Subject: Screened patch panel for half a rack unit

Hello,

We fit out data cabinets for offices and small plants. Our racks are full, so we want a passive 24-port Cat6 shielded patch panel for 19 inch racks that takes half a unit, two panels to every 44.45 mm. We would take 20,000 a year and can pay 40 euros each, ex works.

The face is 482.6 mm wide. The M6 rack holes are 465.1 mm apart, one per side in each half unit, 4.8 mm off its middle. Everything behind the ears must pass a 450 mm opening. Keep it within 110 mm deep, loose leads apart, and 1.2 kg, as one person holds it up while starting the screws.

The front takes screened RJ45 plugs to IEC 60603-7: 750 matings, 1.5 A a contact, and a 50 N pull on a latched plug. The rear takes solid wire of 22 to 26 AWG in screened cables 6 to 8 mm across. Our fitters wire panels on a bench with their 110-type tools, which strike with up to 200 N. Every cable screen must be earthed to the frame, and the frame to the cabinet's M6 stud. Once mounted, allow 10 N of hanging cable at the rear edge. A tug on a cable mustn't reach its wires.

It must meet Cat6 to 250 MHz and stand 1,000 V AC between wires and frame. Cabinets are dry and run from -10 to 60 °C. Plastics inside must be V-0. Fitters want to open the panel by hand, with no screws to lose. Please pack the rack screws with it.

We understand you are a mid-sized maker of electrical hardware, with machining, moulding, die casting, presswork, welding, finishing and electronics assembly in the house or close by, and the usual catalogue suppliers.

Regards,
Purchasing, cabinet systems

## Design

**What half a unit leaves**

Half a unit is 22.2 mm. I make the face 21.4 high, which leaves 0.8 between neighbours. From the underside up, the height goes to a floor of 1.5, an air gap of 1.5, a board of 1.6, a shielded jack of 12.8, 1.6 for earthing springs, a cover of 0.8, paint of 0.15 and a lip of 1.5.

The plug's contacts face down and its latch up, so the contacts stand next to the board and stay short. Each ear has one slot, 16 × 7.2. An M6 screw can sit 5.0 above or below its middle, so it reaches the rack hole at 4.8 in either half of a unit.

**Where 192 wires go**

Eight terminals at 3.81 pitch make a block 32 long. It can't stand upright in 21.4, and across the panel it would cover two ports. So it lies front to back behind its own port, with its wires entering from both sides. Staggering the blocks in two rows would give fingers more room, but adds 32 to a depth of 95 and breaks the 110 limit.

Behind the blocks the sheet steps up to a shelf 8 above the underside. An 8 mm cable on it has its middle at 12, close to the wire slots at 12.7. The shelf also hides the clamp screws, which reach 5.9 below its top.

**Three banks of eight**

Twenty-four single jacks would need 24 housings and shields; three banks need three of each, which serves the price. One bank of 24 loses too. It needs a window 381 wide, across which nothing ties the lip to the floor, and if shrinkage is off by 0.1%, its end ports, 183 from the middle, move by 0.18. In a bank of eight the end port moves by 0.06.

**A frame that hangs by two ears**

The panel's 10.5 N at about 45 behind the face and 10 N of cable at 95 make 1,420 N·mm, half for each ear. Between its reliefs an ear is 16.6 high, so in 1.5 steel the twist gives 3 × 710 / (16.6 × 1.5²) = 57 MPa of shear. Sheet of 1.2 gives nearly 90, and soft DC01 may yield at about 80. Sheet of 2.0 adds 190 g and takes the panel to 1.26 kg. So the tray is 1.5 DC01: cheaper than aluminium, and a good earth once zinc plated.

On the bench the tool's 200 N passes through block and board into standoffs and five floor ribs per board, which touch the board clear of the solder tails.

**Sockets**

The housing is glass-filled PBT. Two catches hold the plug's latch, and two side walls stop its body. Contacts are phosphor bronze, 0.45 square at 1.02 pitch. Their barbed shanks are 1.1 wide and can't stand in one row, so short and long contacts alternate in two rows, pressed into a nylon insert. Between blade and board the longer strip has about 8 milliohms, so at 1.5 A it loses 1.5² × 8 = 18 mW. Gold plating is meant to last the 750 matings.

**Terminals**

The 110-type tool calls for a slotted fork that cuts the insulation. Its slot is 0.28 wide, for copper of 0.40 to 0.64. The arms spread by 0.03 and then lean on the block's pocket, so thick wire is notched and doesn't bend them for good.

**One earth from plug to cabinet**

A nickel-plated brass shield wraps each bank. Two fingers a port rub the plug's shell, and nine pins join the shield to the board's earth copper. Wave washers keep the board screws tight on their standoffs as the cabinet warms and cools.

Twelve springs on the shields press the cover against the lip. Each is 9.1 long, 4 wide and 0.2 thick, and bent by 0.64 gives 1.15 N/mm × 0.64 = 0.74 N.

Twelve spring clamps each press two cable screens on the shelf's bare zinc. A clamp per cable would double both clamps and screws. A lead runs from a post on the shelf to an M6 ring for the cabinet.

**Opening and tying**

The cover slides forward under the lip, and its two feet hook round knurled screws. One turn frees it. Screws 4 long could be turned right out and lost, so these are bought 6 long and their tips are spread to 3.6 under the shelf once fitted. A tip then has 1.3 to rise before it meets the tapped collar, which stops the screw after 1.3 / 0.5 = 2.6 turns. There its head stands 0.1 above the cover's underside, so a screw turned that far must go back half a turn before the cover slides freely. A slightly lower head has to cure that.

The shelf's rear edge is cut into 24 T tabs for cable ties, which saves a separate bar.

**How it is made**

At 20,000 a year the tray earns a progressive die. That asks for one thickness and bend radius, reliefs at the ears, and collars where 1.5 is too thin for a thread. It is zinc plated, then powder coated with the earth seats masked. The cover is blanked and ribbed from galvanised strip and folded on a brake, so only its flat work needs tools. Its paint must leave bare zinc where the springs press.

Shields, contacts, forks and clamps are stamped from strip. Housings, inserts and blocks are moulded with draft and no side cores. Boards are etched, drilled and routed, and the insulating sheets are cut from film. Screws, standoffs, washers, ring terminals, lead wire and ties are bought in standard sizes.

**Order of assembly**

1. Press contacts into inserts and forks into blocks.
2. Slide eight inserts into each housing from behind, fit the shield from the front and fold its rear flap down.
3. Set jacks and blocks on each board and solder.
4. Clinch standoffs and earth post into the tray and stick down the sheets.
5. Slide the modules in from the tray's open ends, the middle one first, lower each on its standoffs, push it 1.7 forward into its window and screw it down.
6. Fit clamps and earth lead, then cover and thumb screws, whose tips are spread from below.

**Check against the brief**

- Rack fit: met. Face 482.6 × 21.4, slots 465.1 apart, 444.6 wide behind the ears.
- Depth 110: met, 95. Mass 1.2 kg: met, 1.07.
- Hanging cables: met, 57 MPa in the ears against a yield of about 80.
- Pull of 50 N on a plug: met. Each catch shears at 25 / (1.2 × 2.2) = 9.5 MPa; one 3 mm peg taking it all sees 7 MPa. Glass-filled PBT stands about 50 in shear.
- Plug fit, 750 matings and 1.5 A: to be tested. I estimate 1.05 to 1.8 N on each blade. A plug with the lowest blades, also forced down, brings the contacts to about their yield, so before release their strip must be harder. Lower knees would take the lightest contacts below 1 N.
- Cat6 to 250 MHz: to be tested. The board must cancel the crosstalk of plug and contacts with tracks that aren't in the model yet, and I expect no margin on the pairs 3-6 and 4-5. The first boards will need trimming.
- 1,000 V: to be tested. Solder tails stand 1.0 from the tray, with film between.
- Wire range and 200 N blow: to be tested, on a bench only. In the rack such a blow would twist the ears, so a mounted panel must come out or be propped.
- Cables of 6 to 8 and the earthing of their screens: to be tested. At 8 the clamp works close to the strain it springs back from; if it sets, its wings must be longer.
- Cable tug: to be tested. A cable left untied passes a tug on to its wires, so 24 ties are packed, one for each tab.
- Earth to the M6 stud: met for a stud within the lead's 0.4 m, with a 6.4 hole in the ring. I still have to ask you how far off yours is.
- Temperature: to be tested. The cover has no gaskets, which a dry cabinet allows.
- V-0 plastics inside: met, with V-0 grades for all mouldings and film, and FR4 boards; the nylon ties and the lead lie outside the cover. Opening by hand: met, with one turn a screw. No screws to lose: met, as a thumb screw's tip, 3.6 wide, can't pass the M3 thread in the shelf. Rack screws: met, four packed and two needed.
- 40 euros: not costed, which must be done before we make an offer. Three equal banks, twin clamps, tabs cut from the tray and the brake-folded cover serve it.

design.py (build123d, millimetres) builds the pieces and their assembly, and ends with product, the parts list, where each made piece names the folder of its shop programs. Its other words: bodies: what moves as one, the first standing still; joins: how the copies of a body hold; joints: a tree, each at 0 in the pose drawn; after: joints that move first; flexible: thin and springy; cables: drawn only; order: each copy with the way it comes from, and how far; show: about six seconds of the product at work; set: formed after fitting; comes_out: pulls right out; beside: lies by the product; yearly: how many are made in a year; spec: the ratings, loads, sizes and flows of such a product; tools: tool points with their payload.

FILE: design.py
"""Shielded Cat6 patch panel: 24 ports, 19 inch, half a rack unit."""

from math import atan, cos, degrees, radians, sin, tan

from build123d import *


# Tray. The face mates with a 19 inch rack to IEC 60297 / EIA-310, and is half a unit less 0.8 high
FACE_W, FACE_H, EAR_R = 482.6, 44.45 / 2 - 0.8, 3
RACK_HOLES, EAR_SLOT_W, EAR_SLOT_H = 465.1, 7.2, 16
TRAY_T, TRAY_R = 1.5, 0.75  # sheet, inside radius
TRAY_W, TRAY_D, LIP_D = 442, 95, 9
RELIEF_W, RELIEF_D = 1.6, 2.4  # between each ear and the folds
STEP_Y, SHELF_Z = 53, 8  # the raised rear shelf
TAB_PITCH, TAB_W, TAB_L, TAB_R = 15.5, 9.5, 5, 1  # heads of the T tabs
NECK_W, NECK_L = 5, 4.5
THREAD, PITCH, COLLAR_H = 3, 0.5, 1.3  # tapped collars under the shelf
PROP_L, PROP_W = 24, 2  # ribs in the floor, which carry the boards under the punch-down tool
WINDOW_GAP = 0.25

# Ports
BANKS, PORTS, WAYS = 3, 8, 8
BANK_PITCH, PORT_PITCH = 140, 15.875  # ports at 5/8 inch
BANK_W = PORTS * PORT_PITCH

# Cover
COVER_T, COVER_R, COVER_GAP = 0.8, 0.8, 0.5
COVER_FRONT, COVER_REAR, COATS = 2.2, 74, 0.15  # springs hold it up against the lip, with only their coats between them
COVER_TOP = FACE_H - TRAY_T - COATS
COVER_W = TRAY_W + 2 * (COVER_GAP + COVER_T)
SKIRT_Z, SKIRT_REAR_Z, SKIRT_RAMP, SKIRT_R = 2.4, 6.8, 2, 1.5  # lower edge of the sides, before and beside the shelf
FOOT_X, FOOT_Y = 214.5, 80.5  # thumb screws
THUMB_L, SPREAD_D, SPREAD_H = 5.5, 3.6, 0.6  # M3 x 6 screws, shortened as their tips are spread under the shelf, which keeps them in it
RISER_X, RISER_W, FOOT_W, FOOT_FRONT, FOOT_END, FOOT_R = 205, 5, 14.5, 77.5, 85.5, 1  # two feet hook round the loosened screws, which stop the cover
RIB_Y, RIB_L, RIB_W, RIB_PLAY = 6.5, 16, 1.6, 0.3  # ribs under the lip meet the shields before a hand on the cover can set their springs
M3_CLEAR = 3.4

# Board
STANDOFF_D, STANDOFF_H = 4.2, 3
BOARD_T, BOARD_W, BOARD_FRONT, BOARD_REAR, BOARD_R = 1.6, 132, 2.2, 51, 1
BOARD_TOP = STANDOFF_H + BOARD_T
BOARD_SCREWS = [(side * n * PORT_PITCH, y) for n, y in ((3, 22), (1, 46.5)) for side in (-1, 1)]
CONTACT_DRILL, FORK_DRILL, PIN_DRILL, PEG_DRILL = 0.9, 1, 1.4, 3.2
TAIL_END = -BOARD_T - 0.5
WAVE_D, WAVE_HOLE, WAVE_T = 7, 3.2, 0.5  # DIN 137 washers keep the earth contact of the board screws tight
FILM_T, FILM_W, FILM_D, FILM_REAR, FILM_HOLE, FILM_NOTCH_W, FILM_NOTCH_L = 0.25, 120, 49, 52, 5, 6, 32

# Jacks mate with RJ45 plugs to IEC 60603-7. Heights count from the top of the board, depths from the face
JACK_H, JACK_D, DRAFT = 12.6, 18, 0.6  # depth and draft
CAVITY_W, CAVITY_H, CAVITY_Z = 11.9, 6.8, 2.6
LATCH_W, LATCH_STEP, KEY_W, KEY_H = 6.3, 1.3, 4.06, 2.5
CATCH_Y, STOP_Y, STOP_T, THROAT_H = 2.4, 8.5, 1.2, 2.6
CAVITY_TOP = CAVITY_Z + CAVITY_H
CORE_Y, CORE_W, CORE_TOP_W, SKIN = 4, 1.5, 7.2, 1  # coring between the cavities
PEG_PITCH, PEG_D, PEG_L, PEG_LEAD = 3 * PORT_PITCH, 3, 2.6, 0.3  # the pegs are in the board before the tails reach it
SHUT_OFF = 3  # lean of the faces on which the mould's cores meet
SHIELD_T, SHIELD_R, SHIELD_EDGE = 0.2, 0.2, 0.4  # spring-temper sheet, inside radius, lower edge of its face
FLAP_EDGE = 0.8  # the rear flap shuts the inserts in and stays clear of the tracks
GATE_W, GATE_H = 3.6, 2.2  # notches in the flap, for the stubs of the inserts' gates
FINGER_W, FINGER_L, FINGER_ANGLE, RELIEF = 2.4, 4.8, 85, 0.3  # fingers, which the plug's shell spreads by 0.2 each
FINGER_X, FINGER_Z = CAVITY_W / 2 + SHIELD_T, CAVITY_Z + CAVITY_H / 2
CURL_L, CURL_ANGLE = 0.8, 20  # the tips of fingers and springs turn away from what they rub on
SPRING_W, SPRING_Y, SPRING_L, SPRING_ROOM, SPRING_FREE = 4, 14, 9, 10.5, 4  # springs in the top earth the cover, which presses them down by 4 degrees with 0.7 N each
TUCK_W, TUCK_L, FRONT_PIN_Y = 3, 3, 4  # tabs under the housing tie the face's lower edge to the board
PIN_W, SIDE_PIN_Y, REAR_PINS = 1, 11.5, (-2 * PORT_PITCH, 0, 2 * PORT_PITCH)  # solder pins of the shield

# Contacts of spring-temper CuSn8 and their insert
CONTACT_PITCH, CONTACT_W, CONTACT_T, CONTACT_RADII = 1.02, 0.45, 0.45, [1.4, 0.9]
SHORT, LONG = (14.9, 3.8), (16.5, 4.3)  # depth of the leg and free height of the knee; a plug's blades press on them with 1.05 to 1.8 N, at 560 MPa at most
KNEE_Y, ARM_ANGLE, NOSE_ANGLE, TIP_Z = 6.8, 8, 45, 2.3  # the tip runs in the comb, under the plug's way
LEG_W, LEG_REACH, LEG_TAPER = 0.65, 2, 1.2  # wider round the bend, where the moment is greatest
SHANK_W, SHANK_LEAD, SPUR_W, SPUR_Z = 1.1, 0.4, 1.22, 1  # the tool presses on the shank's shoulders until they are flush with the insert
TAIL_W, POINT = 0.5, 0.4
INSERT_FRONT, INSERT_REAR, INSERT_W, INSERT_TOP_W, INSERT_H, INSERT_PLAY = 1.4, 17.85, 9.4, 11.2, 1.4, 0.08
GROOVE_W, GROOVE_Y, CONTACT_GRIP = 0.6, 4.2, 0.04
COMB_Y, COMB_END, COMB_H = 3, 7, 2.55

# Terminals for a 110-type tool and solid wire of 22 to 26 AWG, to IEC 60352-4
FORK_PITCH, FORK_T, FORK_W, FORK_H, FORK_TAIL = 3.81, 0.35, 2.8, 9.1, 0.6
FORK_SLOT, FORK_SLOT_L, FORK_SLOT_R, FORK_MOUTH, BARB, BARB_Z = 0.28, 6.5, 0.13, 1.6, 0.07, 1
ARM_PLAY = 0.03  # then the pocket backs the arms, so that thick wire is notched and doesn't set them
BLOCK_Y, BLOCK_L, BLOCK_W, BLOCK_H, BLOCK_FLOOR = 34.6, 32, 6, 12.5, 1.5
WIRE_SLOT, WIRE_Z, WIRE_LEAD, TOOTH_W = 1.3, 8.1, 0.8, 4  # the tool trims the wire on the shoulder beside the teeth
BLOCK_R, BLOCK_DRAFT, FORK_PLAY = 0.6, 1, 0.1

# Twin spring clamp, screwed hard on the shelf in line with two T tabs and drawn empty; a wing hooks over a cable of 6 to 8 and presses it down with 3 to 10 N
CLAMP_Y, CLAMP_T, CLAMP_W = 62, 0.15, 12
CLAMP_SEAT, CLAMP_H, WING_L, WING_ANGLE, WING_TIP, WING_TIP_ANGLE = 4.8, 7.6, 2.8, 6, 5.8, 55
CLAMP_RADII = [1.6] * 6

# Earth lead and what lies beside the panel
EARTH_AT, EARTH_HEADING, FREE_RING_AT, LEAD_D = (-200, 87), -12, (213.5, 143), 2.2
POST_THREAD, POST_D, POST_H = 4, 7.1, 4  # a clinched post gives the lead a bare seat
TOOTHED_T, RING_T, BARREL_D, CRIMP_L = 0.5, 0.8, 3.6, 4
EARTH_RING, FREE_RING = (4.3, 8, 14), (6.4, 11, 21)  # hole and outside to DIN 46234, M4 and M6; reach of the barrel
PAN_HEADS = {3: (5.6, 2.4), 4: (8, 3.1), 6: (11, 4)}  # ISO 7045, and the rack screw's
RACK_SCREW_D, RACK_SCREW_L, RACK_SCREW_SLOT = 6, 14, 1.2
RACK_SCREWS = [(68, -48, 0), (68, -65, 0), (109.5, -63, 90), (127.5, -63, 90)]  # x, y, heading
TIES, TIE_L, TIE_X, TIE_Y, TIE_PITCH = BANKS * PORTS, 142, (-235.5, -85.5), -39, 6  # one for each T tab, laid out in two columns

UP = (Align.CENTER, Align.CENTER, Align.MIN)
DOWN = (Align.CENTER, Align.CENTER, Align.MAX)
ON_EDGE = (Align.CENTER, Align.MIN)


def row(count, pitch):
    return [(i - (count - 1) / 2) * pitch for i in range(count)]


BANK_X, PORT_X = row(BANKS, BANK_PITCH), row(PORTS, PORT_PITCH)
FORK_Y = row(WAYS, FORK_PITCH)
CONTACTS = list(zip(row(WAYS, -CONTACT_PITCH), [SHORT[0], LONG[0]] * (WAYS // 2)))  # pins 1 to 8, from the right
NOTCH_X = row(BANKS * PORTS + 1, TAB_PITCH)
STANDOFFS = [(bank + x, y) for bank in BANK_X for x, y in BOARD_SCREWS]
CLAMPS = [(x, CLAMP_Y) for x in NOTCH_X[1::2]]
FEET = [(-FOOT_X, FOOT_Y), (FOOT_X, FOOT_Y)]
TAPPED = CLAMPS + FEET
PROP_X, PROP_H = row(PORTS // 2 + 1, 2 * PORT_PITCH), STANDOFF_H - TRAY_T
PROPS = [(bank + x, BLOCK_Y) for bank in BANK_X for x in PROP_X]
SLOT_ROOT = BLOCK_FLOOR + FORK_H - FORK_SLOT_L
WINDOW_W, WINDOW_H = BANK_W + 2 * WINDOW_GAP, JACK_H + SHIELD_T + 2 * WINDOW_GAP
WINDOW_Z = BOARD_TOP + (JACK_H + SHIELD_T) / 2
SPRING_H = COVER_TOP - COVER_T - (BOARD_TOP + JACK_H + SHIELD_T)
RIB_H = SPRING_H - RIB_PLAY
SHIELD_X, SHIELD_Z, FLAP_Y = (BANK_W - SHIELD_T) / 2, JACK_H + SHIELD_T / 2, JACK_D + SHIELD_T / 2  # middle of the sheet
SIDE_PINS = [(-SHIELD_X, SIDE_PIN_Y), (SHIELD_X, SIDE_PIN_Y)]
TUCK_X = row(PORTS // 2, 2 * PORT_PITCH)  # tabs and springs
SHIELD_PINS = SIDE_PINS + [(x, FLAP_Y) for x in REAR_PINS] + [(x, FRONT_PIN_Y) for x in TUCK_X]
PEGS = [(x, STOP_Y) for x in row(3, PEG_PITCH)]


def front(y):
    """The upright plane at depth y, seen from the front."""
    return Plane.XZ.offset(-y)


def toward(point, length, angle):
    return point[0] + length * cos(radians(angle)), point[1] + length * sin(radians(angle))


def both_sides(half):
    return half + [(-x, y) for x, y in reversed(half)]


def bent(plane, line, t, radii):
    """The section of a bent sheet, from the corners of its middle line and their inside radii."""
    with BuildSketch(plane) as section:
        with BuildLine():
            FilletPolyline(line, radius=[r + t / 2 for r in radii])
        trace(line_width=t)
    return section.sketch


def tray_line():
    m = TRAY_T / 2
    return [(LIP_D, FACE_H - m), (m, FACE_H - m), (m, m), (STEP_Y + m, m), (STEP_Y + m, SHELF_Z - m), (TRAY_D, SHELF_Z - m)]


def make_tray():
    with BuildSketch() as shelf_edge:  # 24 T tabs between two corner tabs
        with Locations((0, TRAY_D)):
            Rectangle(TRAY_W, TRAY_D + 1, align=(Align.CENTER, Align.MAX))
        fillet(shelf_edge.vertices().group_by(Axis.Y)[-1], EAR_R)
        with Locations([(x, TRAY_D - TAB_L - NECK_L) for x in NOTCH_X]):
            Rectangle(TAB_PITCH - NECK_W, NECK_L, align=ON_EDGE, mode=Mode.SUBTRACT)
            Rectangle(TAB_PITCH - TAB_W, NECK_L + TAB_L, align=ON_EDGE, mode=Mode.SUBTRACT)
        fillet([v for v in shelf_edge.vertices() if abs(v.X) < NOTCH_X[-1] + TAB_PITCH], TAB_R)
    with BuildPart() as tray:
        extrude(bent(Plane.YZ, tray_line(), TRAY_T, [TRAY_R] * 4), TRAY_W / 2, both=True)
        fillet(tray.edges().filter_by(Axis.Z).group_by(Axis.Z)[-1], TAB_R)
        extrude(shelf_edge.sketch, FACE_H, mode=Mode.INTERSECT)
        with BuildSketch(Plane.XZ):
            with Locations((0, FACE_H / 2)):
                RectangleRounded(FACE_W, FACE_H, EAR_R)
                Rectangle(TRAY_W, FACE_H, mode=Mode.SUBTRACT)
                with GridLocations(TRAY_W + RELIEF_W, FACE_H, 2, 2):
                    SlotOverall(2 * RELIEF_D, RELIEF_W, rotation=90, mode=Mode.SUBTRACT)
        extrude(amount=-TRAY_T)
        with BuildSketch(Plane.XZ):
            with Locations([(x, WINDOW_Z) for x in BANK_X]):
                RectangleRounded(WINDOW_W, WINDOW_H, TRAY_T / 2)
            with Locations((-RACK_HOLES / 2, FACE_H / 2), (RACK_HOLES / 2, FACE_H / 2)):
                SlotOverall(EAR_SLOT_H, EAR_SLOT_W, rotation=90)
        extrude(amount=-TRAY_T, mode=Mode.SUBTRACT)
        for z, mode in ((TRAY_T, Mode.ADD), (0, Mode.SUBTRACT)):
            with BuildSketch(Plane.XY.offset(z)):
                with Locations(PROPS):
                    SlotOverall(PROP_L + 2 * PROP_H, PROP_W + 2 * PROP_H, rotation=90)
            extrude(amount=PROP_H, taper=45, mode=mode)
        with Locations(STANDOFFS):
            Cylinder(STANDOFF_D / 2, TRAY_T, align=UP, mode=Mode.SUBTRACT)
        with Locations((*EARTH_AT, SHELF_Z)):
            Cylinder(POST_D / 2, TRAY_T, align=DOWN, mode=Mode.SUBTRACT)
        with Locations([(x, y, SHELF_Z) for x, y in TAPPED]):
            Cylinder((THREAD + TRAY_T) / 2, TRAY_T + COLLAR_H, align=DOWN)
            Cylinder(THREAD / 2, SHELF_Z, align=DOWN, mode=Mode.SUBTRACT)
    return tray.part


def cover_line():
    x, z = (COVER_W - COVER_T) / 2, COVER_TOP - COVER_T / 2
    return [(-x, SKIRT_Z), (-x, z), (x, z), (x, SKIRT_Z)]


def foot_line():
    y, z = COVER_REAR + COVER_R + COVER_T / 2, COVER_TOP - COVER_T / 2
    return [(COVER_FRONT, z), (y, z), (y, SHELF_Z + COVER_T / 2), (FOOT_FRONT, SHELF_Z + COVER_T / 2)]


def make_cover():
    with BuildPart() as cover:
        extrude(bent(Plane.YZ.offset(RISER_X), foot_line(), COVER_T, [COVER_R] * 2), RISER_W, dir=(1, 0, 0))
        with BuildSketch(Plane.XY.offset(SHELF_Z)) as foot:
            with Locations((RISER_X, FOOT_FRONT)):
                Rectangle(FOOT_W, FOOT_END - FOOT_FRONT, align=Align.MIN)
            with Locations((FOOT_X, FOOT_FRONT)):
                SlotCenterToCenter(2 * (FOOT_Y - FOOT_FRONT), M3_CLEAR, rotation=90, mode=Mode.SUBTRACT)
            corners = foot.vertices().group_by(Axis.Y)
            fillet(corners[0].sort_by(Axis.X)[1:] + corners[-1], FOOT_R)
        extrude(amount=COVER_T)
        mirror(about=Plane.YZ)
        extrude(bent(front(COVER_FRONT), cover_line(), COVER_T, [COVER_R] * 2), COVER_REAR - COVER_FRONT, dir=(0, 1, 0))
        with BuildSketch(Plane.YZ):
            Polygon((STEP_Y - SKIRT_RAMP, SKIRT_Z), (COVER_REAR, SKIRT_Z), (COVER_REAR, SKIRT_REAR_Z), (STEP_Y + SKIRT_RAMP, SKIRT_REAR_Z), align=None)
        extrude(amount=COVER_W, both=True, mode=Mode.SUBTRACT)
        corners = [e for e in cover.edges().filter_by(Axis.X) if e.center().Z < SHELF_Z - COVER_T]
        fillet(corners, SKIRT_R)
        for z, mode in ((COVER_TOP - COVER_T, Mode.ADD), (COVER_TOP, Mode.SUBTRACT)):
            with BuildSketch(Plane.XY.offset(z)):
                with Locations([(x, RIB_Y) for x in BANK_X]):
                    SlotOverall(RIB_L + 2 * RIB_H, RIB_W + 2 * RIB_H)
            extrude(amount=-RIB_H, taper=45, mode=mode)
    return cover.part


def mouth():
    """The outline of an RJ45 opening with its two latch slots."""
    with BuildSketch() as outline:
        with Locations((0, CAVITY_Z)):
            Rectangle(CAVITY_W, CAVITY_H, align=ON_EDGE)
            Rectangle(LATCH_W, CAVITY_H + LATCH_STEP, align=ON_EDGE)
            Rectangle(KEY_W, CAVITY_H + KEY_H, align=ON_EDGE)
    return outline.sketch


SHIELD_WRAP = [(SHIELD_T / 2, SHIELD_EDGE), (SHIELD_T / 2, SHIELD_Z), (FLAP_Y, SHIELD_Z), (FLAP_Y, FLAP_EDGE)]
SHIELD_ENDS = [(-SHIELD_X, 0), (-SHIELD_X, SHIELD_Z), (SHIELD_X, SHIELD_Z), (SHIELD_X, 0)]
FINGER_CREST = toward((FINGER_X, SHIELD_T / 2), FINGER_L, 180 - FINGER_ANGLE)
FINGER_LINE = [(PORT_PITCH / 2 - 1, SHIELD_T / 2), (FINGER_X, SHIELD_T / 2), FINGER_CREST, toward(FINGER_CREST, CURL_L, 90 - CURL_ANGLE)]
SPRING_CREST = (SPRING_Y - SPRING_L, SHIELD_Z + SPRING_H)
SPRING_LINE = [toward(SPRING_CREST, CURL_L, 180 + CURL_ANGLE), SPRING_CREST, (SPRING_Y, SHIELD_Z), (SPRING_Y + 1, SHIELD_Z)]
TUCK_LINE = [(FRONT_PIN_Y, TAIL_END), (FRONT_PIN_Y, SHIELD_T / 2), (SHIELD_T / 2, SHIELD_T / 2), (SHIELD_T / 2, CAVITY_Z)]


def make_jack_shield():
    fold, radii = SHIELD_T + SHIELD_R, [SHIELD_R] * 2
    with BuildPart() as fingers:
        extrude(bent(Plane.XY.offset(FINGER_Z), FINGER_LINE, SHIELD_T, radii), FINGER_W / 2, both=True)
        mirror(about=Plane.YZ)
    with BuildPart() as tuck:
        extrude(bent(Plane.YZ, TUCK_LINE, SHIELD_T, radii), PIN_W / 2, both=True)
        extrude(bent(Plane.YZ, [(TUCK_L, SHIELD_T / 2)] + TUCK_LINE[2:], SHIELD_T, [SHIELD_R]), TUCK_W / 2, both=True)
    with BuildPart() as spring:
        extrude(bent(Plane.YZ, SPRING_LINE, SHIELD_T, radii), SPRING_W / 2, both=True)
    with BuildPart() as shield:
        extrude(bent(Plane.YZ, SHIELD_WRAP, SHIELD_T, radii), BANK_W / 2 - fold, both=True)
        extrude(bent(front(2 * fold), SHIELD_ENDS, SHIELD_T, radii), JACK_D + SHIELD_T - 4 * fold, dir=(0, 1, 0))
        with Locations(SIDE_PINS):
            Box(SHIELD_T, PIN_W, -TAIL_END, align=DOWN)
        with Locations([(x, FLAP_Y, FLAP_EDGE) for x in REAR_PINS]):
            Box(PIN_W, SHIELD_T, FLAP_EDGE - TAIL_END, align=DOWN)
        with Locations([(x, FLAP_Y) for x in PORT_X]):
            Box(GATE_W, SHIELD_T, GATE_H, align=UP, mode=Mode.SUBTRACT)
        with BuildSketch(Plane.XZ):
            with Locations([(x, 0) for x in PORT_X]):
                add(mouth())
            with Locations([(x, FINGER_Z) for x in PORT_X]):
                Rectangle(2 * (FINGER_X + fold), FINGER_W + 2 * RELIEF)
        extrude(amount=-SHIELD_T, mode=Mode.SUBTRACT)
        with Locations([(x, 0) for x in PORT_X]):
            add(fingers.part)
        with Locations([(x, SPRING_Y + fold, JACK_H) for x in TUCK_X]):
            Box(SPRING_W + 2 * RELIEF, SPRING_ROOM + fold, SHIELD_T, align=(Align.CENTER, Align.MAX, Align.MIN), mode=Mode.SUBTRACT)
        with Locations([(x, 0) for x in TUCK_X]):
            add([spring.part, tuck.part])
    return shield.part


def channel_flare():
    """The lower edges of an insert's channel flare to the rear, and lead the insert in."""
    with BuildPart() as flare:
        with BuildSketch(front(INSERT_FRONT)):
            with Locations((0, 2 * INSERT_PLAY - SKIN)):
                Rectangle(INSERT_W + 4 * INSERT_PLAY, SKIN, align=ON_EDGE)
        extrude(amount=INSERT_FRONT - JACK_D, taper=-SHUT_OFF)
    return flare.part

def port_cores():
    """The room of one port: the plug's cavity from the front; latch room, throat and insert channel from behind."""
    with BuildPart() as cores:
        with BuildSketch(front(STOP_Y)):
            with Locations((0, CAVITY_Z)):
                Rectangle(CAVITY_W, CAVITY_H, align=ON_EDGE)
        extrude(amount=STOP_Y, taper=-DRAFT)
        extrude(Plane.XZ * mouth(), -CATCH_Y)
        with BuildSketch(front(FINGER_L + CURL_L + 2 * SHIELD_T)):
            with Locations((0, FINGER_Z)):
                Rectangle(2 * (FINGER_X + SHIELD_R + SHIELD_T / 2), FINGER_W + RELIEF)
        extrude(amount=FINGER_L + CURL_L + 2 * SHIELD_T, taper=-DRAFT)
        with BuildSketch(front(STOP_Y)):  # the contacts pass under the wall that stops the plug
            with Locations((0, CAVITY_Z)):
                Rectangle(INSERT_W, THROAT_H, align=ON_EDGE)
        extrude(amount=-STOP_T)
        with BuildSketch(front(STOP_Y + STOP_T)):
            with Locations((0, CAVITY_Z)):
                Rectangle(CAVITY_W, CAVITY_H, align=ON_EDGE)
        extrude(amount=STOP_Y + STOP_T - JACK_D, taper=-DRAFT)
        with BuildSketch(front(STOP_Y + STOP_T)):  # behind the plug only the shield roofs the latch's room
            with Locations((0, CAVITY_TOP)):
                Rectangle(LATCH_W, JACK_H, align=ON_EDGE)
        extrude(amount=STOP_Y + STOP_T - JACK_D, taper=-DRAFT)
        with BuildSketch(front(CATCH_Y)):  # room for the latch and the plug's nose
            with Locations((0, CAVITY_Z)):
                Rectangle(LATCH_W, CAVITY_H + KEY_H, align=ON_EDGE)
        extrude(amount=CATCH_Y - JACK_D, taper=-DRAFT)
        with BuildSketch(front(INSERT_FRONT)):  # dovetail, under a ledge on each side
            low, high, top = INSERT_W / 2 + INSERT_PLAY, INSERT_TOP_W / 2 + INSERT_PLAY, INSERT_H + INSERT_PLAY
            Polygon(both_sides([(low, -1), (low, 0), (high, INSERT_H), (high, top), (low, top), (low, CAVITY_Z + 1)]), align=None)
        extrude(amount=INSERT_FRONT - JACK_D, taper=-DRAFT)
        add(channel_flare())
    return cores.part

def coring():
    """Pockets from behind that keep the walls even: a T between two cavities, and a bar at each end."""
    walls, top = row(PORTS - 1, PORT_PITCH), JACK_H - SKIN - CORE_W
    with BuildPart() as pockets:
        with BuildSketch(front(JACK_D)):
            with Locations([(x, SKIN) for x in walls]):
                Rectangle(CORE_W, JACK_H - 2 * SKIN, align=ON_EDGE)
            with Locations([(x, top) for x in walls]):
                Rectangle(CORE_TOP_W, CORE_W, align=ON_EDGE)
            with Locations([(x, top) for x in row(2, BANK_W - CORE_TOP_W / 2 - SKIN - SHIELD_T)]):
                Rectangle(CORE_TOP_W / 2 - SKIN - SHIELD_T, CORE_W, align=ON_EDGE)
        extrude(amount=JACK_D - CORE_Y, taper=DRAFT)
    return pockets.part


def make_jack_housing():
    with BuildPart() as housing:
        with BuildSketch(front(STOP_Y)):
            with Locations((0, JACK_H / 2)):
                RectangleRounded(BANK_W - 2 * SHIELD_T, JACK_H, 1.5 * SHIELD_R)
        extrude(amount=STOP_Y - SHIELD_T, taper=DRAFT)
        extrude(housing.faces().sort_by(Axis.Y)[-1], JACK_D - STOP_Y, taper=DRAFT)
        chamfer(housing.edges().group_by(Axis.Y)[0] + housing.edges().group_by(Axis.Y)[-1], SHIELD_R / 2)
        with Locations([(x, y, SKIN / 2) for x, y in PEGS]):
            Cylinder(PEG_D / 2, PEG_L + SKIN / 2, align=DOWN)
        chamfer(housing.edges().group_by(Axis.Z)[0], PEG_LEAD)
        with Locations([(x, 0) for x in PORT_X]):
            add(port_cores(), mode=Mode.SUBTRACT)
        add(coring(), mode=Mode.SUBTRACT)
        with BuildSketch(front(FRONT_PIN_Y + RELIEF)):  # room for the shield's tabs
            with Locations([(x, 0) for x in TUCK_X]):
                Rectangle(TUCK_W + 2 * RELIEF, 2 * SHIELD_EDGE)
        extrude(amount=FRONT_PIN_Y + RELIEF, taper=-DRAFT, mode=Mode.SUBTRACT)
    return housing.part


def make_contact_insert():
    with BuildPart() as insert:
        with BuildSketch(front(INSERT_FRONT)):
            Polygon((-INSERT_W / 2, 0), (INSERT_W / 2, 0), (INSERT_TOP_W / 2, INSERT_H), (-INSERT_TOP_W / 2, INSERT_H), align=None)
        extrude(amount=INSERT_FRONT - INSERT_REAR)
        with BuildSketch(Plane.XY.offset(INSERT_H)):
            with Locations((0, COMB_Y)):
                Rectangle(INSERT_W, COMB_END - COMB_Y, align=ON_EDGE)
        extrude(amount=COMB_H - INSERT_H, taper=DRAFT)
        with BuildSketch():
            with Locations([(x, GROOVE_Y) for x, _ in CONTACTS]):
                Rectangle(GROOVE_W, COMB_END - GROOVE_Y, align=ON_EDGE)
            with Locations(CONTACTS):
                Rectangle(SHANK_W + CONTACT_GRIP, CONTACT_T - CONTACT_GRIP / 2)
        extrude(amount=COMB_H, mode=Mode.SUBTRACT)
    return insert.part


def contact_line(leg_y, knee_z):
    """Tail, top of the leg, knee and tip."""
    top, nose = knee_z + (leg_y - KNEE_Y) * tan(radians(ARM_ANGLE)), (knee_z - TIP_Z) / tan(radians(NOSE_ANGLE))
    return [(leg_y, TAIL_END), (leg_y, top), (KNEE_Y, knee_z), (KNEE_Y - nose, TIP_Z)]


def shank_side():
    """Half width and height of the pointed tail, the lead-in, the barb and the shoulder."""
    return [(TAIL_W / 4, TAIL_END), (TAIL_W / 2, TAIL_END + POINT), (TAIL_W / 2, 0), (SHANK_W / 2, SHANK_LEAD), (SPUR_W / 2, SPUR_Z),
            (SHANK_W / 2, SPUR_Z), (SHANK_W / 2, INSERT_H), (LEG_W / 2, INSERT_H)]


def contact(leg_y, knee_z):
    neck = leg_y - LEG_REACH
    with BuildPart() as spring:
        extrude(bent(Plane.YZ, contact_line(leg_y, knee_z), CONTACT_T, CONTACT_RADII), SPUR_W / 2, both=True)
        with BuildSketch(Plane.XZ):
            Polygon(both_sides(shank_side() + [(LEG_W / 2, JACK_H)]), align=None)
        extrude(amount=-JACK_D, mode=Mode.INTERSECT)
        with BuildSketch(Plane.XY.offset(INSERT_H)):
            Polygon((CONTACT_W / 2, 0), (LEG_W / 2, 0), (LEG_W / 2, neck), (CONTACT_W / 2, neck - LEG_TAPER), align=None)
            mirror(about=Plane.YZ)
        extrude(amount=JACK_H, mode=Mode.SUBTRACT)
    return spring.part


def make_short_contact():
    return contact(*SHORT)


def make_long_contact():
    return contact(*LONG)


def fork_side(z):
    """Half the fork's width at a height: its edges follow the draft of the pocket."""
    return FORK_W / 2 + (z - BLOCK_FLOOR) * tan(radians(DRAFT))


def fork_outline():
    """Solder tail, shoulder, barb, arm, mouth and slot, mirrored about the slot."""
    top, tail, barb = BLOCK_FLOOR + FORK_H, FORK_TAIL / 2, BLOCK_FLOOR + BARB_Z
    return both_sides([(tail / 2, TAIL_END), (tail, TAIL_END + POINT), (tail, BLOCK_FLOOR), (FORK_W / 2, BLOCK_FLOOR), (fork_side(barb) + BARB, barb), (fork_side(barb), barb + BARB),
                       (fork_side(top), top), (FORK_MOUTH / 2, top), (FORK_SLOT / 2, top - FORK_MOUTH / 2), (FORK_SLOT / 2, SLOT_ROOT)])


def make_terminal_fork():
    with BuildPart() as fork:
        with BuildSketch(Plane.YZ) as outline:
            Polygon(fork_outline(), align=None)
            fillet(outline.vertices().sort_by_distance((0, SLOT_ROOT))[:2], FORK_SLOT_R)
        extrude(amount=FORK_T / 2, both=True)
    return fork.part


def make_terminal_block():
    with BuildPart() as pocket:  # it narrows to the fork's section, and the barbs bite its ends
        with BuildSketch(Plane.XY.offset(BLOCK_FLOOR)):
            Rectangle(FORK_T + FORK_PLAY, FORK_W + 2 * ARM_PLAY)
        with BuildSketch(Plane.XY.offset(BLOCK_H)):
            Rectangle(3 * FORK_T, 2 * (fork_side(BLOCK_H) + ARM_PLAY))
        loft()
        Box(FORK_T + FORK_PLAY, FORK_TAIL + FORK_PLAY, BLOCK_FLOOR, align=UP)
        with BuildSketch(Plane.YZ):
            Polygon(both_sides([((WIRE_SLOT - FORK_PLAY) / 2, WIRE_Z), (WIRE_SLOT / 2, BLOCK_H - 1.5 * WIRE_LEAD), (WIRE_SLOT / 2 + WIRE_LEAD, BLOCK_H)]), align=None)
        extrude(amount=BLOCK_W, both=True)
    with BuildPart() as block:
        with BuildSketch():
            RectangleRounded(BLOCK_W, BLOCK_L, BLOCK_R)
        extrude(amount=WIRE_Z, taper=BLOCK_DRAFT)
        with BuildSketch(Plane.XY.offset(WIRE_Z)):
            RectangleRounded(TOOTH_W, BLOCK_L - 2 * WIRE_Z * tan(radians(BLOCK_DRAFT)), BLOCK_R)
        extrude(amount=BLOCK_H - WIRE_Z, taper=BLOCK_DRAFT)
        with Locations([(0, y) for y in FORK_Y]):
            add(pocket.part, mode=Mode.SUBTRACT)
    return block.part


def make_circuit_board():
    holes = {CONTACT_DRILL: [(port + x, y) for port in PORT_X for x, y in CONTACTS], FORK_DRILL: [(port, BLOCK_Y + y) for port in PORT_X for y in FORK_Y],
             PIN_DRILL: SHIELD_PINS, PEG_DRILL: PEGS, M3_CLEAR: BOARD_SCREWS}
    with BuildPart() as board:
        with BuildSketch():
            with Locations((0, BOARD_FRONT)):
                RectangleRounded(BOARD_W, BOARD_REAR - BOARD_FRONT, BOARD_R, align=ON_EDGE)
            for d, places in holes.items():
                with Locations(places):
                    Circle(d / 2, mode=Mode.SUBTRACT)
        extrude(amount=BOARD_T)
    return board.part


def make_insulating_sheet():
    with BuildPart() as film:
        with BuildSketch():
            with Locations((0, FILM_REAR - FILM_D / 2)):
                RectangleRounded(FILM_W, FILM_D, BOARD_R)
            with Locations([(x, FILM_REAR) for x in PROP_X[1:-1]]):
                RectangleRounded(FILM_NOTCH_W, 2 * FILM_NOTCH_L, BOARD_R, mode=Mode.SUBTRACT)
            with Locations(BOARD_SCREWS + PEGS):
                Circle(FILM_HOLE / 2, mode=Mode.SUBTRACT)
        extrude(amount=FILM_T)
    return film.part


def clamp_line():
    knee = toward((CLAMP_SEAT, CLAMP_H), WING_L, -WING_ANGLE)
    wing = [(CLAMP_SEAT, CLAMP_T / 2), (CLAMP_SEAT, CLAMP_H), knee, toward(knee, WING_TIP, -WING_TIP_ANGLE)]
    return [(-x, z) for x, z in reversed(wing)] + wing


def make_screen_clamp():
    with BuildPart() as clamp:
        extrude(bent(Plane.XZ, clamp_line(), CLAMP_T, CLAMP_RADII), CLAMP_W / 2, both=True)
        Hole(M3_CLEAR / 2)
    return clamp.part


# Bought parts
def cross_recess(d, top):
    with BuildPart() as recess:
        for plane in (Plane.XZ, Plane.YZ):
            with BuildSketch(plane):
                Polygon((-0.5 * d, top), (-0.12 * d, top - 0.5 * d), (0.12 * d, top - 0.5 * d), (0.5 * d, top), align=None)
            extrude(amount=0.11 * d, both=True)
    return recess.part


def make_pan_screw(d, length):
    head, high = PAN_HEADS[d]
    with BuildPart() as screw:
        Cylinder(head / 2, high, align=UP)
        fillet(screw.edges().sort_by(Axis.Z)[-1], 0.6 * high)
        Cylinder(d / 2, length, align=DOWN)
        chamfer(screw.edges().sort_by(Axis.Z)[0], 0.12 * d)
        add(cross_recess(d, high), mode=Mode.SUBTRACT)
    return screw.part


def make_rack_screw():
    head, high = PAN_HEADS[RACK_SCREW_D]
    with BuildPart() as screw:
        add(make_pan_screw(RACK_SCREW_D, RACK_SCREW_L))
        with Locations((0, 0, high)):
            Box(RACK_SCREW_SLOT, head, high / 3, align=DOWN, mode=Mode.SUBTRACT)
    return screw.part


def make_thumb_screw(head=8, knurl=5, high=9, collar=6):
    with BuildPart() as screw:
        with Locations((0, 0, high)):
            Cylinder(head / 2, knurl, align=DOWN)
        chamfer(screw.edges().filter_by(GeomType.CIRCLE), 0.5)
        with Locations((0, 0, high)), PolarLocations(head / 2, 24):
            Box(0.45, 0.45, knurl, rotation=(0, 0, 45), align=DOWN, mode=Mode.SUBTRACT)
        Cylinder(collar / 2, high - knurl, align=UP)
        Cylinder(THREAD / 2, THUMB_L - SPREAD_H, align=DOWN)
        with Locations((0, 0, -THUMB_L)):  # the tip, drawn as spread
            Cylinder(SPREAD_D / 2, SPREAD_H, align=UP)
        chamfer(screw.edges().sort_by(Axis.Z)[0], 0.2)
        add(cross_recess(4, high), mode=Mode.SUBTRACT)
    return screw.part


def make_standoff(thread, d, high):
    with BuildPart() as standoff:  # without the hexagon and groove that clinch it
        Cylinder(d / 2, high, align=UP)
        Hole(thread / 2)
    return standoff.part


def make_wave_washer():
    with BuildPart() as washer:  # drawn pressed flat
        Cylinder(WAVE_D / 2, WAVE_T, align=UP)
        Hole(WAVE_HOLE / 2)
    return washer.part


def make_toothed_washer():
    with BuildPart() as washer:  # its twisted teeth are drawn pressed flat
        with BuildSketch():
            Circle(4)
            Circle(2.15, mode=Mode.SUBTRACT)
            with PolarLocations(4, 10):
                Rectangle(2, 0.7, mode=Mode.SUBTRACT)
        extrude(amount=TOOTHED_T)
    return washer.part


def make_ring_terminal(hole, outside, reach):
    with BuildPart() as ring:  # the barrel is crimped on the bare core, but drawn round and at the lead's size
        with BuildSketch():
            Circle(outside / 2)
            Rectangle(reach * 0.6, BARREL_D, align=(Align.MIN, Align.CENTER))
            Circle(hole / 2, mode=Mode.SUBTRACT)
        extrude(amount=RING_T)
        with BuildSketch(Plane.YZ.offset(reach)):
            with Locations((0, BARREL_D / 2 - 0.01)):
                Circle(BARREL_D / 2)
                Circle(LEAD_D / 2, mode=Mode.SUBTRACT)
        extrude(amount=-reach / 2)
        with Locations((reach - CRIMP_L, 0, BARREL_D / 2)):  # between the crimps on core and insulation
            Box(1, BARREL_D, BARREL_D, align=UP, mode=Mode.SUBTRACT)
    return ring.part


def make_cable_tie(width=2.5, thick=1, head=(5, 4.7, 3.6)):
    with BuildPart() as tie:  # without teeth and pawl
        with BuildSketch():
            Polygon((0, -width / 2), (TIE_L - 8, -width / 2), (TIE_L, -width / 4), (TIE_L, width / 4), (TIE_L - 8, width / 2), (0, width / 2), align=None)
        extrude(amount=thick)
        with BuildSketch():
            RectangleRounded(head[0], head[1], 0.8)
            Rectangle(thick + 0.3, width + 0.3, mode=Mode.SUBTRACT)
        extrude(amount=head[2])
        Box(thick + 0.3, width + 0.3, thick, align=UP, mode=Mode.SUBTRACT)
    return tie.part


def lying(x, y, heading):
    rim = PAN_HEADS[RACK_SCREW_D][0] / 2
    tilt = atan((rim - RACK_SCREW_D / 2) / (RACK_SCREW_L - 0.12 * RACK_SCREW_D))
    return Pos(x, y, rim * cos(tilt)) * Rot(Z=heading) * Rot(Y=degrees(tilt) - 90)


PORT_AT = [bank + x for bank in BANK_X for x in PORT_X]
RING_Z = SHELF_Z - TRAY_T + POST_H

if __name__ == "__main__":
    shield, housing, insert = make_jack_shield(), make_jack_housing(), make_contact_insert()
    short, long, block, fork = make_short_contact(), make_long_contact(), make_terminal_block(), make_terminal_fork()
    board, film, standoff, clamp = make_circuit_board(), make_insulating_sheet(), make_standoff(THREAD, STANDOFF_D, STANDOFF_H), make_screen_clamp()
    board_screw, clamp_screw, rack_screw = make_pan_screw(THREAD, 5), make_pan_screw(THREAD, 6), make_rack_screw()
    thumb_screw, wave_washer, tie = make_thumb_screw(), make_wave_washer(), make_cable_tie()
    assembly = Compound(children=[
        Location() * make_tray(),  # Tray-1
        Location() * make_cover(),  # Cover-1
        *[Pos(x, y, SHELF_Z + COVER_T) * thumb_screw for x, y in FEET],  # Thumb screw
        *[Pos(x, y) * standoff for x, y in STANDOFFS],  # Standoff
        *[Pos(x, 0, TRAY_T) * film for x in BANK_X],  # Insulating sheet
        *[Pos(x, 0, STANDOFF_H) * board for x in BANK_X],  # Circuit board
        *[Pos(x, y, BOARD_TOP) * wave_washer for x, y in STANDOFFS],  # Wave washer
        *[Pos(x, y, BOARD_TOP + WAVE_T) * board_screw for x, y in STANDOFFS],  # Board screw
        *[Pos(x, 0, BOARD_TOP) * housing for x in BANK_X],  # Jack housing
        *[Pos(x, 0, BOARD_TOP) * shield for x in BANK_X],  # Jack shield
        *[Pos(x, 0, BOARD_TOP) * insert for x in PORT_AT],  # Contact insert
        *[Pos(port + x, 0, BOARD_TOP) * short for port in PORT_AT for x, _ in CONTACTS[0::2]],  # Short contact
        *[Pos(port + x, 0, BOARD_TOP) * long for port in PORT_AT for x, _ in CONTACTS[1::2]],  # Long contact
        *[Pos(x, BLOCK_Y, BOARD_TOP) * block for x in PORT_AT],  # Terminal block
        *[Pos(x, BLOCK_Y + y, BOARD_TOP) * fork for x in PORT_AT for y in FORK_Y],  # Terminal fork
        *[Pos(x, y, SHELF_Z) * clamp for x, y in CLAMPS],  # Screen clamp
        *[Pos(x, y, SHELF_Z + CLAMP_T) * clamp_screw for x, y in CLAMPS],  # Clamp screw
        Pos(*EARTH_AT, RING_Z - POST_H) * make_standoff(POST_THREAD, POST_D, POST_H),  # Earth post-1
        Pos(*EARTH_AT, RING_Z) * Rot(Z=EARTH_HEADING) * make_ring_terminal(*EARTH_RING),  # Earth ring terminal-1
        Pos(*EARTH_AT, RING_Z + RING_T) * make_toothed_washer(),  # Toothed washer-1
        Pos(*EARTH_AT, RING_Z + RING_T + TOOTHED_T) * make_pan_screw(POST_THREAD, 6),  # Earth screw-1
        Pos(*FREE_RING_AT) * Rot(Z=180) * make_ring_terminal(*FREE_RING),  # Cabinet ring terminal-1
        *[lying(*place) * rack_screw for place in RACK_SCREWS],  # Rack screw
        *[Pos(x, TIE_Y - i * TIE_PITCH) * tie for x in TIE_X for i in range(TIES // len(TIE_X))],  # Cable tie
    ])


def copies(piece, count, group=0):
    """The names of one group of copies."""
    return [f"{piece}-{group * count + i + 1}" for i in range(count)]


def put(names, way=(0, 0, 1), travel=30):
    return {"put": names, "from": way, "travel": travel}


def contacts_of(port):
    return copies("Short contact", WAYS // 2, port) + copies("Long contact", WAYS // 2, port)


def module_steps(bank):
    """Builds one board with its jacks and terminals."""
    n, ports, steps = bank + 1, range(bank * PORTS, (bank + 1) * PORTS), []
    for p in ports:
        steps += [{"group": f"insert {p + 1}", "steps": [put([f"Contact insert-{p + 1}"]), put(contacts_of(p))]},
                  {"group": f"block {p + 1}", "steps": [put([f"Terminal block-{p + 1}"]), put(copies("Terminal fork", WAYS, p))]}]
    return steps + [
        {"group": f"jacks {n}", "steps": [put([f"Jack housing-{n}"]), *[put([f"@insert {p + 1}"], (0, 1, 0)) for p in ports], put([f"Jack shield-{n}"], (0, -1, 0))]},
        {"group": f"module {n}", "steps": [put([f"Circuit board-{n}"]), put([f"@jacks {n}"]), *[put([f"@block {p + 1}"]) for p in ports]]}]


def port_joins(p):
    board, forks = f"Circuit board-{p // PORTS + 1}", copies("Terminal fork", WAYS, p)
    return ([[c, f"Contact insert-{p + 1}", "press"] for c in contacts_of(p)] + [[f, f"Terminal block-{p + 1}", "press"] for f in forks]
            + [[lead, board, "solder"] for lead in contacts_of(p) + forks])


def made(name, material, finish, **more):
    return {name: {"folder": name.lower().replace(" ", "_"), "material": material, "finish": finish, **more}}


LEAD_WAY = Vector(1, 0).rotate(Axis.Z, EARTH_HEADING)

LEAD = [(tuple(Vector(*EARTH_AT, RING_Z + BARREL_D / 2) + LEAD_WAY * (EARTH_RING[2] - CRIMP_L)), tuple(LEAD_WAY)),
        ((-172, 86, 12), (1, 0.2, -0.05)), ((-135, 93, 10), (1, 0.22, -0.05)), ((-100, 102, 8), (1, 0.15, -0.06)),
        ((-66, 103.5, 6), (1, 0.15, -0.06)), ((1, 130, 2), (1, 0.38, -0.04)), ((70, 144.5, LEAD_D / 2), (1, 0, 0)), ((110, 140.5, LEAD_D / 2), (1, 0, 0)),
        ((FREE_RING_AT[0] - FREE_RING[2] + CRIMP_L, FREE_RING_AT[1], BARREL_D / 2), (1, 0, 0))]

ACCESSORIES = copies("Rack screw", len(RACK_SCREWS)) + copies("Cable tie", TIES)
THUMB_SCREWS = ("left screw", "right screw")
SCREW_STOP = 360 * (THUMB_L - SPREAD_H - COVER_T - TRAY_T - COLLAR_H) / PITCH  # here the spread tip meets the collar
LOOSENED = dict.fromkeys(THUMB_SCREWS, 360)  # one turn frees the cover, and the screws stay in the shelf

product = {
    "name": "24-port Cat6 shielded patch panel, 19 inch, 0.5U",
    "yearly": 20000,
    "pieces": {
        **made("Tray", "steel DC01", "black paint", threads=[{"male": False, "d": THREAD, "pitch": PITCH, "from": [x, y, SHELF_Z], "to": [x, y, SHELF_Z - TRAY_T - COLLAR_H]} for x, y in TAPPED]),
        **made("Cover", "galvanised steel DX51D", "black paint"),
        **made("Jack shield", "brass C260", "nickel", set=True),
        **made("Jack housing", "PBT-GF30 V0", "black plastic"),
        **made("Contact insert", "PA6 V0", "black plastic"),
        **made("Short contact", "phosphor bronze", "gold", flexible=True),  # both kinds are drawn free, with no plug on them
        **made("Long contact", "phosphor bronze", "gold", flexible=True),
        **made("Terminal block", "PC V0", "white plastic"),
        **made("Terminal fork", "phosphor bronze", "tin"),
        **made("Circuit board", "FR4", "green"),
        **made("Insulating sheet", "PC V0", "white plastic"),
        **made("Screen clamp", "stainless spring steel 301", "stainless steel", flexible=True),
        "Standoff": {"bought": "STANDOFF M3x3"},
        "Board screw": {"bought": "ISO7045 M3x5", "finish": "zinc steel"},
        "Wave washer": {"bought": "DIN137 M3", "finish": "zinc steel"},
        "Clamp screw": {"bought": "ISO7045 M3x6", "finish": "zinc steel"},
        "Earth screw": {"bought": "ISO7045 M4x6", "finish": "nickel"},
        "Rack screw": {"bought": f"rack screw M{RACK_SCREW_D} x {RACK_SCREW_L}, pan head with cross and slot", "material": "steel", "finish": "blackened steel", "grams": 5,
                       "threads": [{"male": True, "d": RACK_SCREW_D, "pitch": 1, "from": [0, 0, 0], "to": [0, 0, -RACK_SCREW_L]}]},
        "Thumb screw": {"bought": "knurled thumb screw M3 x 6, with collar and cross recess, head 8 x 9", "material": "steel", "finish": "nickel", "grams": 3, "set": True,
                        "threads": [{"male": True, "d": 3, "pitch": 0.5, "from": [0, 0, 0], "to": [0, 0, SPREAD_H - THUMB_L]}]},
        "Toothed washer": {"bought": "toothed lock washer M4, DIN 6797 A", "material": "zinc steel", "finish": "zinc steel", "grams": 0.1},
        "Earth post": {"bought": "STANDOFF M4x4"},
        "Earth ring terminal": {"bought": "bare crimp ring terminal 1.5 mm2, M4", "material": "copper, tinned", "finish": "tin", "grams": 0.7},
        "Cabinet ring terminal": {"bought": "bare crimp ring terminal 1.5 mm2, M6", "material": "copper, tinned", "finish": "tin", "grams": 1.1},
        "Cable tie": {"bought": f"cable tie 2.5 x {TIE_L}, nylon, 80 N", "material": "pa66", "finish": "natural white nylon", "grams": 0.4, "flexible": True},
    },
    "joins": [*[[s, "Tray-1", "press"] for s in copies("Standoff", len(STANDOFFS)) + ["Earth post-1"]], *[[f, "Tray-1", "glue"] for f in copies("Insulating sheet", BANKS)],
              *[[s, b, "solder"] for s, b in zip(copies("Jack shield", BANKS), copies("Circuit board", BANKS))],
              *[join for p in range(BANKS * PORTS) for join in port_joins(p)]],

    "cables": [{"d": LEAD_D, "finish": "#b9c45a plastic", "through": [["frame", at, way] for at, way in LEAD]}],  # 1 mm2, yellow and green, crimped into both rings
    "bodies": {"frame": ["Tray-1"], "cover": ["Cover-1"], "left screw": ["Thumb screw-1"], "right screw": ["Thumb screw-2"]},
    "joints": [
        *[{"name": name, "type": "screw", "on": "frame", "moves": name, "at": [x, y, SHELF_Z], "axis": [0, 0, 1], "pitch": PITCH, "range": [0, SCREW_STOP]}
          for name, (x, y) in zip(THUMB_SCREWS, FEET)],
        {"name": "cover", "type": "slide", "on": "frame", "moves": "cover", "at": [0, COVER_FRONT, COVER_TOP], "axis": [0, 1, 0], "range": [0, TRAY_D], "after": LOOSENED, "comes_out": True}],
    "show": [{"move": LOOSENED, "seconds": 1.2}, {"move": {"cover": TRAY_D}, "seconds": 2}, {"move": {"cover": 0}, "seconds": 1.8}, {"move": dict.fromkeys(THUMB_SCREWS, 0), "seconds": 1}],
    "beside": ACCESSORIES,
    "order": [
        *[step for bank in range(BANKS) for step in module_steps(bank)],
        put(["Tray-1"]),
        put(copies("Standoff", len(STANDOFFS)) + ["Earth post-1"], (0, 0, -1)),
        {"put": copies("Insulating sheet", BANKS), "path": [[0, 0, 12], [0, 110, 0]]},
        # each module slides in from the open end of the tray, drops on its standoffs and goes forward into its window
        *[{"put": [f"@module {n}"], "path": [[0, 1.7, 0], [0, 0, 0.6], [way, 0, 0]]} for n, way in ((2, 320), (1, -180), (3, 180))],
        put(copies("Wave washer", len(STANDOFFS))), put(copies("Board screw", len(STANDOFFS))),
        put(copies("Screen clamp", len(CLAMPS))), put(copies("Clamp screw", len(CLAMPS))),
        *[put([f"{piece}-1"]) for piece in ("Cabinet ring terminal", "Earth ring terminal", "Toothed washer", "Earth screw")],
        put(["Cover-1"], (0, 1, 0), TRAY_D),
        put(copies("Thumb screw", 2)),
        put(ACCESSORIES),
    ],
    "spec": {
        "mates": [["Tray-1", "rack 19 0.5U"], ["Jack housing-1", "RJ45 jack"]],
        "swap": {"pull": [0, -1, 0], "grip": "Tray-1", "tools": True, "undo": copies("Rack screw", 2)},  # in the rack, two of the loose screws hold the ears; cords, cables and earth lead come off too
        "amps": {"Short contact-1": 1.5, "Long contact-1": 1.5, "Terminal fork-1": 1.5},
        "loads": [{"on": "Jack housing-2", "newtons": 50, "way": [0, -1, 0], "at": [PORT_X[4], CATCH_Y, BOARD_TOP + CAVITY_TOP + LATCH_STEP]},  # a pull on a latched plug
                  {"on": "Terminal block-12", "newtons": 200, "way": [0, 0, -1], "at": [PORT_X[3], BLOCK_Y + FORK_Y[-1], BOARD_TOP + WIRE_Z]}],  # the punch-down tool, with the tray on the bench
        "celsius": [-10, 60], "grams": 1070,
    },
}
